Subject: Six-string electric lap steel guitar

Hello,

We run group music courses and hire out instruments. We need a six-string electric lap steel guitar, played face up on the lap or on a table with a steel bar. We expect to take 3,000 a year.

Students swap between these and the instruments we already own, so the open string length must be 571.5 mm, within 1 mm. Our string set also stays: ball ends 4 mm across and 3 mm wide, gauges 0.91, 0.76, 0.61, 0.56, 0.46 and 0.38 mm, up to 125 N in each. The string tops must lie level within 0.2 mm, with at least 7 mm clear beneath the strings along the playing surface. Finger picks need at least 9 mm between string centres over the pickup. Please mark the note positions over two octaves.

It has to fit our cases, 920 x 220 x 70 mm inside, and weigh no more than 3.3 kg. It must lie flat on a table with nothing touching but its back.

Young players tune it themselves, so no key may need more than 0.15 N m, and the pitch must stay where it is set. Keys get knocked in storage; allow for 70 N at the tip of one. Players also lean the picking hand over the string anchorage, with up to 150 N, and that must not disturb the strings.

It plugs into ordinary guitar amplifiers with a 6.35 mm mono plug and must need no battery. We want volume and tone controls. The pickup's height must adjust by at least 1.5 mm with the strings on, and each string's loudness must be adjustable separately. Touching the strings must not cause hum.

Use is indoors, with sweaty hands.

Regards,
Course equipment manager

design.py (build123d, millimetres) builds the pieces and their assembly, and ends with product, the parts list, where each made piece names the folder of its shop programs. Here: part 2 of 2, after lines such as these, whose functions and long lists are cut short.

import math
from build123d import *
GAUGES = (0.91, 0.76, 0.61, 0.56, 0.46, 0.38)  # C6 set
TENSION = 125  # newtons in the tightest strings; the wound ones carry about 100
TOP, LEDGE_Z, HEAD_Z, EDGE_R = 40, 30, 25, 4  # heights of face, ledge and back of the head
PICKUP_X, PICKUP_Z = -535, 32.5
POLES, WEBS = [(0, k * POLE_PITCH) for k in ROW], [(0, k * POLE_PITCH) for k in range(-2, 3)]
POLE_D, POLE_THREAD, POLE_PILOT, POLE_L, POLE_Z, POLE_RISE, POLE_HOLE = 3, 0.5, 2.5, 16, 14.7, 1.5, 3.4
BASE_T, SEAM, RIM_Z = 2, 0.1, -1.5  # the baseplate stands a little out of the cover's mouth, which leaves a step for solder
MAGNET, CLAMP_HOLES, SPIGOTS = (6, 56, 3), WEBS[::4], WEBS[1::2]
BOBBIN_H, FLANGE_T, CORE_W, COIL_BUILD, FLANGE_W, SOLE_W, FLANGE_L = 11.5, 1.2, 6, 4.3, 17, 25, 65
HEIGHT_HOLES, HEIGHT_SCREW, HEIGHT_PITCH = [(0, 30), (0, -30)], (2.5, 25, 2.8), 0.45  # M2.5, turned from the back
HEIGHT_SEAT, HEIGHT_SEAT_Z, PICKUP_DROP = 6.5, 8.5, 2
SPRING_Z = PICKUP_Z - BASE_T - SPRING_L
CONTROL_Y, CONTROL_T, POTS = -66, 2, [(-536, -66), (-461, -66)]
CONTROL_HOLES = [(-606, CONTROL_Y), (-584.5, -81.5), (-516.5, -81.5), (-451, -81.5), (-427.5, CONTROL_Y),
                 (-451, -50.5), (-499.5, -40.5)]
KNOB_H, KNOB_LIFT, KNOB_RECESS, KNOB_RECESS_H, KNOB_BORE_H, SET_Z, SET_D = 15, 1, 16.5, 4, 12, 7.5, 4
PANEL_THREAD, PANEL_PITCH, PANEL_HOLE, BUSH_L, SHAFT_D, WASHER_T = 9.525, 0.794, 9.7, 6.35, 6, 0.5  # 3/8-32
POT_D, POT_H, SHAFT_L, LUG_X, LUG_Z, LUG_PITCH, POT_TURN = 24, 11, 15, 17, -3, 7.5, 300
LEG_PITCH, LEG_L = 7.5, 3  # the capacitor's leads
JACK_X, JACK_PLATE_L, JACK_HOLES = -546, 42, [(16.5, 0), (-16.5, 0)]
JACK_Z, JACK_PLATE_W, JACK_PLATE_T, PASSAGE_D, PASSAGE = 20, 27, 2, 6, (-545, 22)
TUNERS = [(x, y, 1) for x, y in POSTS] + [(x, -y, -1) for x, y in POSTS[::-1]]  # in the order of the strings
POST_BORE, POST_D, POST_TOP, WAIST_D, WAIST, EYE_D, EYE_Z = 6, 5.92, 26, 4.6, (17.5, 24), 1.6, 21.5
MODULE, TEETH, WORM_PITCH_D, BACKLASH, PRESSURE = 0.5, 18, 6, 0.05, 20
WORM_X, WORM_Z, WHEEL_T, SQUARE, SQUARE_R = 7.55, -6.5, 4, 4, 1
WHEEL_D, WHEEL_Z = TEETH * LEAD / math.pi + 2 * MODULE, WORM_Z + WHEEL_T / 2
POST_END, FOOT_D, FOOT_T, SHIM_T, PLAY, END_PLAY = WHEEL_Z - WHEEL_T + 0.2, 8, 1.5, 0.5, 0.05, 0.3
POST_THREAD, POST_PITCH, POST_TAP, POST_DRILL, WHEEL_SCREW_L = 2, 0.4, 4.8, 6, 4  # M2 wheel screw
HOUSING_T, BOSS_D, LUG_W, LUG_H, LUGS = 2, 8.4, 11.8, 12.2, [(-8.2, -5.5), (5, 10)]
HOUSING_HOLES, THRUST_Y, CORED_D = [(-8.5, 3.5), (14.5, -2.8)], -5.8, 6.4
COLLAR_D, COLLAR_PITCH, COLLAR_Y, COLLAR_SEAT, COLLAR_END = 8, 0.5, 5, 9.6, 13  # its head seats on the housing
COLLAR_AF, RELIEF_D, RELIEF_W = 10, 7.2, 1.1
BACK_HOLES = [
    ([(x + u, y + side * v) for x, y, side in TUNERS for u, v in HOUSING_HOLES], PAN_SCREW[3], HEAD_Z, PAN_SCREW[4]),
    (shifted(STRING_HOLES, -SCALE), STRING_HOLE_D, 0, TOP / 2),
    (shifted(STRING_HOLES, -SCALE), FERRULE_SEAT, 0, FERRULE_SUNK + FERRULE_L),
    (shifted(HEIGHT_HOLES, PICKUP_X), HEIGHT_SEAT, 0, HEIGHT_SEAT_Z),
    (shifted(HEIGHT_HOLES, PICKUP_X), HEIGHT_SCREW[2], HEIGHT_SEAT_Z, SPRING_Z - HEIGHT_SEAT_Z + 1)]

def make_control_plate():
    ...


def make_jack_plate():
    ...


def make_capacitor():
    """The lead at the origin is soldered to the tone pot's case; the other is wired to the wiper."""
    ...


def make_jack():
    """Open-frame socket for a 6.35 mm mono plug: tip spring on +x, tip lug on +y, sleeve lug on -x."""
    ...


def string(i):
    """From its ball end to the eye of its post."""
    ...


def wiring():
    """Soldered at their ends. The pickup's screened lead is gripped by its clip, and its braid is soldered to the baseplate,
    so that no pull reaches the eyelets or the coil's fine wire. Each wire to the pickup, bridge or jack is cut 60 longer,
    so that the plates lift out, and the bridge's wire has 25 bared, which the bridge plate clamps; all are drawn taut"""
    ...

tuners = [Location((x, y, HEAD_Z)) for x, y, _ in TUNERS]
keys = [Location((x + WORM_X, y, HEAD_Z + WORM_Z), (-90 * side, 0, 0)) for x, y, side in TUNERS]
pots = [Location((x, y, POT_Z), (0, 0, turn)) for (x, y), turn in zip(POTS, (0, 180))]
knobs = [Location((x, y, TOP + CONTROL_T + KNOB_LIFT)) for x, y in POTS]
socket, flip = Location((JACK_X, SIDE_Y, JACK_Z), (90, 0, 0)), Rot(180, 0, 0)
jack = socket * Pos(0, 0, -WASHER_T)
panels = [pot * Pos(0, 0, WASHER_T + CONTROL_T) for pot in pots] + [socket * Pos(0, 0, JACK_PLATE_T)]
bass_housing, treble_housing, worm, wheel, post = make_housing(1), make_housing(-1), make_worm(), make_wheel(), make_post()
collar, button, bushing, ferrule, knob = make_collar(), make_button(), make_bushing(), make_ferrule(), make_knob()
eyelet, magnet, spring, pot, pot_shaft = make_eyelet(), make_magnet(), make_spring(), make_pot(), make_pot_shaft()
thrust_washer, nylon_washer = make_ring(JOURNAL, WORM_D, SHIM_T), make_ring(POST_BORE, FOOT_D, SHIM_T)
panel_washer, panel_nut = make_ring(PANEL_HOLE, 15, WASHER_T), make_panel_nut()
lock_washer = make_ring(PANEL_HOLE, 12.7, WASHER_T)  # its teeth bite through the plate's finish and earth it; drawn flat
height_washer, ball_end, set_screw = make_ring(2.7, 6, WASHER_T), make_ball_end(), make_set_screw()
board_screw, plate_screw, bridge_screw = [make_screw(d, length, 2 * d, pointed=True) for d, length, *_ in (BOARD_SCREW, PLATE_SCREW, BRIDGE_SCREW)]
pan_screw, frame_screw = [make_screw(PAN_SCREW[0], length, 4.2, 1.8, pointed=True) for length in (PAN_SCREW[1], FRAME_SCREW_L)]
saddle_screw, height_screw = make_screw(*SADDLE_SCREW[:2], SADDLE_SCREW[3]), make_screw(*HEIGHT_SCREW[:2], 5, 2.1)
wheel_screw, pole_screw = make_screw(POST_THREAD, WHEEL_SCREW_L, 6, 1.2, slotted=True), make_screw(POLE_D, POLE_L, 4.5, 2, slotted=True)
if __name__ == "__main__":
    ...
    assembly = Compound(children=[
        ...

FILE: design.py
        *[Pos(PICKUP_X + x, y, HEIGHT_SEAT_Z - WASHER_T) * flip * height_screw for x, y in HEIGHT_HOLES],  # Height screw
        *[Pos(PICKUP_X + x, y, HEIGHT_SEAT_Z - WASHER_T) * height_washer for x, y in HEIGHT_HOLES],  # Height washer
        *[Pos(PICKUP_X + x, y, SPRING_Z) * spring for x, y in HEIGHT_HOLES],  # Spring
        Pos(0, 0, TOP) * make_control_plate(),  # Control plate-1
        *[Pos(x, y, TOP + CONTROL_T) * plate_screw for x, y in CONTROL_HOLES],  # Plate screw
        *[place * pot for place in pots],  # Potentiometer
        *[place * pot_shaft for place in pots],  # Potentiometer shaft
        pots[1] * Pos(LUG_X - LEG_PITCH, 0, -POT_H) * make_capacitor(),  # Capacitor-1
        *[place * knob for place in knobs],  # Knob
        *[place * Location((0, -(SHAFT_D - PLAY) / 2 - 6, SET_Z), (90, 0, 0)) * set_screw for place in knobs],  # Set screw
        socket * make_jack_plate(),  # Jack plate-1
        jack * make_jack(),  # Jack-1
        *[socket * Pos(x, y, JACK_PLATE_T) * pan_screw for x, y in JACK_HOLES],  # Jack screw
        *[place * lock_washer for place in (*pots, jack)],  # Lock washer
        *[place * panel_washer for place in panels],  # Panel washer
        *[place * Pos(0, 0, WASHER_T) * panel_nut for place in panels],  # Panel nut
        *[place * bass_housing for place in tuners[:3]],  # Bass housing
        *[place * treble_housing for place in tuners[3:]],  # Treble housing
        *[place * worm for place in keys],  # Worm
        *[place * Pos(0, 0, THRUST_Y) * thrust_washer for place in keys],  # Thrust washer
        *[place * collar for place in keys],  # Collar
        *[place * Rot(90, 0, 0) * button for place in keys],  # Button
        *[place * Pos(0, 0, WORM_Z) * wheel for place in tuners],  # Worm wheel
        *[place * post for place in tuners],  # Post
        *[place * nylon_washer for place in tuners],  # Nylon washer
        *[place * Pos(0, 0, WHEEL_Z - WHEEL_T) * flip * wheel_screw for place in tuners],  # Wheel screw
        *[place * Pos(0, 0, TOP - HEAD_Z) * bushing for place in tuners],  # Bushing
        *[Pos(x, y, HEAD_Z - HOUSING_T) * flip * pan_screw for x, y in BACK_HOLES[0][0]],  # Tuner screw
    ])

    def copies(name, count):
        return [f"{name}-{n}" for n in range(1, count + 1)]

    def made(name, material, finish, **more):
        return {name: {"folder": name.lower().replace(" ", "_"), "material": material, "finish": finish, **more}}

    def thread(male, d, pitch, start, end):
        return [{"male": male, "d": d, "pitch": pitch, "from": start, "to": end}]

    def put(names, way=(0, 0, 1), travel=40):
        return {"put": names, "from": way, "travel": travel}

    def tuner_steps(n, side):
        out = 0, side, 0
        return [{"put": [housings[n - 1]]}, *[put([f"{name}-{n}"], out) for name in ("Thrust washer", "Worm", "Collar", "Button")],
                put([f"Worm wheel-{n}"], (-1, 0, 0), 20), put([f"Nylon washer-{n}"]), put([f"Post-{n}"]), put([f"Wheel screw-{n}"], below)]

    numbered, housings = list(enumerate(TUNERS, 1)), copies("Bass housing", 3) + copies("Treble housing", 3)
    below, outside, height_turn = (0, 0, -1), (0, -1, 0), 360 * PICKUP_DROP / HEIGHT_PITCH
    pot_name = "potentiometer 250 kOhm audio taper, 24 mm, 3/8-32 bushing"
    product = {
        "name": "Lap steel guitar",
        "yearly": 3000,
        "pieces": {
            **made("Body", "mahogany", "#ee3230 paint"),
            **made("Fretboard", "ABS", "#f4f2ec plastic"),
            **made("String nut", "melamine", "#f3eedc plastic"),
            **made("Bridge plate", "stainless steel 304", "stainless steel"),
            **made("Saddle", "brass C360", "brass"),
            **made("Ferrule", "brass C360", "nickel"),
            **made("Bridge cover", "steel DC01", "chrome"),
            **made("Baseplate", "brass C260", "brass",
                   threads=[thread(False, HEIGHT_SCREW[0], HEIGHT_PITCH, (x, y, 0), (x, y, -BASE_T))[0] for x, y in HEIGHT_HOLES]),
            **made("Bobbin", "PBT-GF30", "black plastic"),  # its eyelets are soldered in place
            **made("Pickup cover", "brass C260", "nickel"),  # chrome takes no solder
            **made("Pickup frame", "ABS", "chrome"),
            **made("Spring", "stainless steel 304", "stainless steel"),
            **made("Control plate", "aluminium 5052-H32", "aluminium"),
            **made("Knob", "brass C360", "chrome"),

            **made("Jack plate", "steel DC01", "chrome"),
            **made("Bass housing", "zinc", "chrome", threads=thread(False, COLLAR_D, COLLAR_PITCH, (WORM_X, COLLAR_SEAT, WORM_Z), (WORM_X, LUGS[1][0], WORM_Z))),
            **made("Treble housing", "zinc", "chrome", threads=thread(False, COLLAR_D, COLLAR_PITCH, (WORM_X, -COLLAR_SEAT, WORM_Z), (WORM_X, -LUGS[1][0], WORM_Z))),
            **made("Worm", "free-cutting steel 11SMnPb30", "nickel"),
            **made("Collar", "brass C360", "brass", threads=thread(True, COLLAR_D, COLLAR_PITCH, (0, 0, COLLAR_Y), (0, 0, COLLAR_SEAT - RELIEF_W))),
            **made("Button", "zinc", "chrome"),
            **made("Worm wheel", "phosphor bronze", "bronze"),
            **made("Post", "brass C360", "nickel"),
            **made("Bushing", "brass C360", "nickel"),
            "Board screw": {"bought": "WOOD 2x10", "finish": "nickel"},
            "Plate screw": {"bought": "WOOD 2.5x12", "finish": "nickel"},
            "Bridge screw": {"bought": "WOOD 4x20"},
            **{name: {"bought": "TAPPING 2.2x13", "finish": "nickel"} for name in ("Cover screw", "Jack screw", "Tuner screw", "Bobbin screw")},
            "Saddle screw": {"bought": "ISO10642 M3x8"},
            "Frame screw": {"bought": "TAPPING 2.2x16", "finish": "nickel"},
            "Height screw": {"bought": "ISO7045 M2.5x25", "finish": "nickel"},
            "Height washer": {"bought": "ISO7089 M2.5", "finish": "nickel"},
            "Set screw": {"bought": "ISO4026 M4x6"},

            "Wheel screw": {"bought": "slotted large pan head screw DIN 921 M2x4", "material": "steel", "finish": "nickel",
                            "threads": thread(True, POST_THREAD, POST_PITCH, (0, 0, 0), (0, 0, -WHEEL_SCREW_L))},
            "Pole screw": {"bought": "slotted fillister head pole screw M3x16", "material": "steel", "finish": "nickel",
                           "threads": thread(True, POLE_D, -POLE_THREAD, (0, 0, 0), (0, 0, -POLE_L))},
            "Eyelet": {"bought": "tinned brass solder eyelet 2 x 2.5", "material": "brass", "finish": "brass"},
            "Lead clip": {"bought": "tinned brass P-clip for 2.5 mm cable", "material": "brass", "finish": "brass"},
            "Thrust washer": {"bought": "bronze shim washer 3.5 x 7 x 0.5", "material": "phosphor bronze", "finish": "bronze"},
            "Nylon washer": {"bought": "nylon washer 6 x 8 x 0.5", "material": "PA6", "finish": "white plastic"},
            "Ball end": {"bought": "ball end of a guitar string", "material": "brass", "finish": "brass"},  # sold fast on its string
            "Grommet": {"bought": "rubber grommet, 1.2 bore, for a 3 mm hole in 2 mm sheet", "material": "rubber", "finish": "black rubber"},
            "Magnet": {"bought": "alnico 5 bar magnet 56 x 6 x 3", "material": "alnico", "finish": "dark grey steel", "grams": 7.5},
            "Coil": {"bought": "enamelled copper wire 0.056 mm, 8000 turns, 7.4 kOhm", "material": "copper", "finish": "copper", "grams": 23},
            "Potentiometer": {"bought": pot_name, "material": "steel", "finish": "zinc steel", "grams": 14,
                              "threads": thread(True, PANEL_THREAD, PANEL_PITCH, (0, 0, 0), (0, 0, BUSH_L))},
            "Potentiometer shaft": {"bought": pot_name, "material": "brass", "finish": "brass"},
            "Capacitor": {"bought": "film capacitor 0.022 uF 100 V", "finish": "orange plastic", "grams": 1},
            "Jack": {"bought": "open-frame mono jack socket 6.35 mm, 3/8-32 bushing", "material": "brass", "finish": "nickel", "grams": 9,
                     "threads": thread(True, PANEL_THREAD, PANEL_PITCH, (0, 0, 0), (0, 0, BUSH_L))},
            "Lock washer": {"bought": "internal tooth lock washer 3/8 inch", "material": "steel", "finish": "nickel"},
            "Panel washer": {"bought": "panel washer 3/8 inch", "material": "steel", "finish": "nickel"},
            "Panel nut": {"bought": "panel nut 3/8-32", "material": "brass", "finish": "nickel",
                          "threads": thread(False, PANEL_THREAD, PANEL_PITCH, (0, 0, 0), (0, 0, 2.4))}},
        "bodies": {
            "slab": ["Body-1"],
            **{f"key {n}": [f"Worm-{n}", f"Button-{n}"] for n, _ in numbered},
            **{f"post {n}": [f"Post-{n}", f"Worm wheel-{n}", f"Wheel screw-{n}"] for n, _ in numbered},
            **{name: [f"Knob-{n}", f"Set screw-{n}", f"Potentiometer shaft-{n}"] for n, name in enumerate(("volume", "tone"), 1)},
            "pickup": ["Baseplate-1", "Bobbin-1", "Coil-1", "Pickup cover-1", "Grommet-1", "Lead clip-1", *copies("Magnet", 2),
                       *copies("Eyelet", 2), *copies("Bobbin screw", 2)],
            **{f"pole {n}": [f"Pole screw-{n}"] for n, _ in numbered},
            **{f"height screw {n}": [f"Height screw-{n}"] for n in (1, 2)}},
        "joins": [
            ["String nut-1", "Body-1", "glue"], ["Coil-1", "Bobbin-1", "linked"], ["Pickup cover-1", "Baseplate-1", "solder"],
            ["Fretboard-1", "Body-1", "glue"],  # elastic transfer tape, which keeps it flat between its screws
            *[[copy, "Bobbin-1", "glue"] for copy in copies("Magnet", 2)],  # they repel each other
            *[[copy, "Bobbin-1", "stake"] for copy in copies("Eyelet", 2)],
            ["Capacitor-1", "Potentiometer-2", "solder"],
            *[[f"Wheel screw-{n}", f"Post-{n}", "glue"] for n, _ in numbered],  # thread locker
            *[[copy, "Body-1", "press"] for copy in copies("Bushing", 6) + copies("Ferrule", 6)],
            *[[f"Button-{n}", f"Worm-{n}", "press"] for n, _ in numbered]],
        "joints": [
            *[{"name": f"key {n}", "type": "hinge", "on": "slab", "moves": f"key {n}", "at": (x + WORM_X, y, HEAD_Z + WORM_Z), "axis": (0, side, 0)}
              for n, (x, y, side) in numbered],
            *[{"name": f"post {n}", "type": "hinge", "on": "slab", "moves": f"post {n}", "at": (x, y, HEAD_Z), "axis": (0, 0, 1),
               "holds_by": [f"Worm wheel-{n}", f"Worm-{n}"]} for n, (x, y, side) in numbered],  # the greased worm locks itself
            *[{"name": name, "type": "hinge", "on": "slab", "moves": name, "at": (x, y, TOP), "axis": (0, 0, -1), "range": (-POT_TURN / 2, POT_TURN / 2),
               "holds_by": [f"Potentiometer-{n}", f"Potentiometer shaft-{n}"]} for n, (name, (x, y)) in enumerate(zip(("volume", "tone"), POTS), 1)],
            # the pickup is kept level, so the second height screw goes after the first; one alone tips it a little in its threads
            {"name": "pickup", "type": "slide", "on": "slab", "moves": "pickup", "at": (PICKUP_X, 0, PICKUP_Z), "axis": below, "range": (0, PICKUP_DROP)},
            # height and pole screws have the range that they are set in under the strings; turned further back they come out
            *[{"name": f"height screw {n}", "type": "screw", "on": "pickup", "moves": f"height screw {n}", "at": (PICKUP_X + x, y, HEIGHT_SEAT_Z),
               "axis": (0, 0, 1), "pitch": HEIGHT_PITCH, "range": (0, height_turn), "after": {"height screw 1": height_turn} if n == 2 else {},
               "holds_by": [f"Height screw-{n}", f"Height washer-{n}"]} for n, (x, y) in enumerate(HEIGHT_HOLES, 1)],
            *[{"name": f"pole {n}", "type": "screw", "on": "pickup", "moves": f"pole {n}", "at": (PICKUP_X + x, y, TOP), "axis": below, "pitch": POLE_THREAD,
               "range": [360 * travel / POLE_THREAD for travel in (-POLE_RISE, POLE_Z - MAGNET[2] - BOBBIN_H)],
               "holds_by": [f"Pole screw-{n}", "Bobbin-1"]} for n, (x, y) in enumerate(POLES, 1)]],
        "stops": [{"joint": "pickup", "at": PICKUP_DROP, "between": ["Baseplate-1", "Body-1"]}],
        "couples": [{"follows": f"post {n}", "drive": f"key {n}", "ratio": side / TEETH, "between": [f"Worm wheel-{n}", f"Worm-{n}"]}
                    for n, (_, _, side) in numbered],
        "followers": [{"joint": "pickup", "between": ["Height screw-1", "Height washer-1"], "toward": -1}],
        "springs": [{"copy": f"Spring-{n}", "from": ["slab", (PICKUP_X + x, y, SPRING_Z)], "to": ["pickup", (PICKUP_X + x, y, PICKUP_Z - BASE_T)]}
                    for n, (x, y) in enumerate(HEIGHT_HOLES, 1)],
        "cables": [string(i) for i in range(6)] + wiring(),
        "order": [  # the wires are soldered before their plates go down, and the strings go in with their ball ends
            {"put": ["Body-1"]}, put(copies("Bushing", 6)), put(copies("Ferrule", 6), below),
            *[step for n, (_, _, side) in numbered for step in ({"group": f"tuner {n}", "steps": tuner_steps(n, side)}, put([f"@tuner {n}"], below, 60))],
            put(copies("Tuner screw", 12), below), put(["String nut-1"]), put(["Fretboard-1"]), put(copies("Board screw", 6)),
            {"group": "bobbin", "steps": [{"put": ["Bobbin-1"]}, put(copies("Eyelet", 2), below), {"put": ["Coil-1"], "in_place": "wound"},
                                          put(copies("Magnet", 2), below)]},
            {"group": "pickup", "steps": [{"put": ["Baseplate-1"]}, put(["Grommet-1"]), put(["@bobbin"]), put(["Lead clip-1"], below),
                                          put(copies("Bobbin screw", 2), below), put(["Pickup cover-1"]), put(copies("Pole screw", 6))]},
            put(copies("Spring", 2)), put(["@pickup"]), put(copies("Height washer", 2), below), put(copies("Height screw", 2), below),
            put(["Pickup frame-1"]), put(copies("Frame screw", 2)),
            {"group": "controls", "steps": [{"put": ["Control plate-1"]}, put(copies("Lock washer", 2), below),
                                            *[put([f"Potentiometer-{n}", f"Potentiometer shaft-{n}"], below) for n in (1, 2)],
                                            put(copies("Panel washer", 2)), put(copies("Panel nut", 2)), put(["Capacitor-1"], below)]},
            {"group": "socket", "steps": [{"put": ["Jack plate-1"]}, put(["Lock washer-3"], (0, 1, 0)), put(["Jack-1"], (0, 1, 0)),
                                          put(["Panel washer-3"], outside), put(["Panel nut-3"], outside)]},
            put(["@socket"], outside), put(copies("Jack screw", 2), outside), put(["@controls"]), put(copies("Plate screw", len(CONTROL_HOLES))),
            put(copies("Knob", 2)), put(copies("Set screw", 2), outside),
            {"group": "bridge", "steps": [{"put": ["Bridge plate-1"]}, put(["Saddle-1"]), put(copies("Saddle screw", 2), below)]},
            put(["@bridge"]), put(copies("Bridge screw", 3)), put(copies("Ball end", 6), below), put(["Bridge cover-1"]), put(copies("Cover screw", 2))],
        "show": [{"move": {f"key {n}": 720 for n in (1, 2, 3)}, "seconds": 1.8}, {"move": {f"key {n}": 720 for n in (4, 5, 6)}, "seconds": 1.8},
                 {"move": {"volume": 140}, "seconds": 1.2}, {"move": {"tone": -140}, "seconds": 1.2}],
        "carries": [{"on": ["Bridge cover-1"], "newtons": 150}],  # a leaning hand
        "spec": {
            "size": (835, 197, 62), "grams": 3000,
            "work": [{"drive": f"key {n}", "by": "finger", "out": f"post {n}", "travel": 360 / TEETH, "newtons": TENSION * (WAIST_D + d) / 2}
                     for n, d in enumerate(GAUGES, 1)],
            "loads": [*[{"on": f"Post-{n}", "newtons": TENSION, "way": (-1, 0, 0), "at": (x, y, HEAD_Z + WAIST[0] + 2)} for n, (x, y, _) in numbered],
                      *[{"on": copy, "newtons": TENSION, "way": (0, 0, 1)} for copy in copies("Ferrule", 6)],
                      {"on": "Bridge plate-1", "newtons": 6 * TENSION, "way": (1, 0, 0)}, {"on": "Button-1", "newtons": 70, "way": below},
                      {"on": "Saddle-1", "newtons": 5 * TENSION, "way": (0.4, 0, -0.9)}, {"on": "String nut-1", "newtons": TENSION, "way": below}]}}
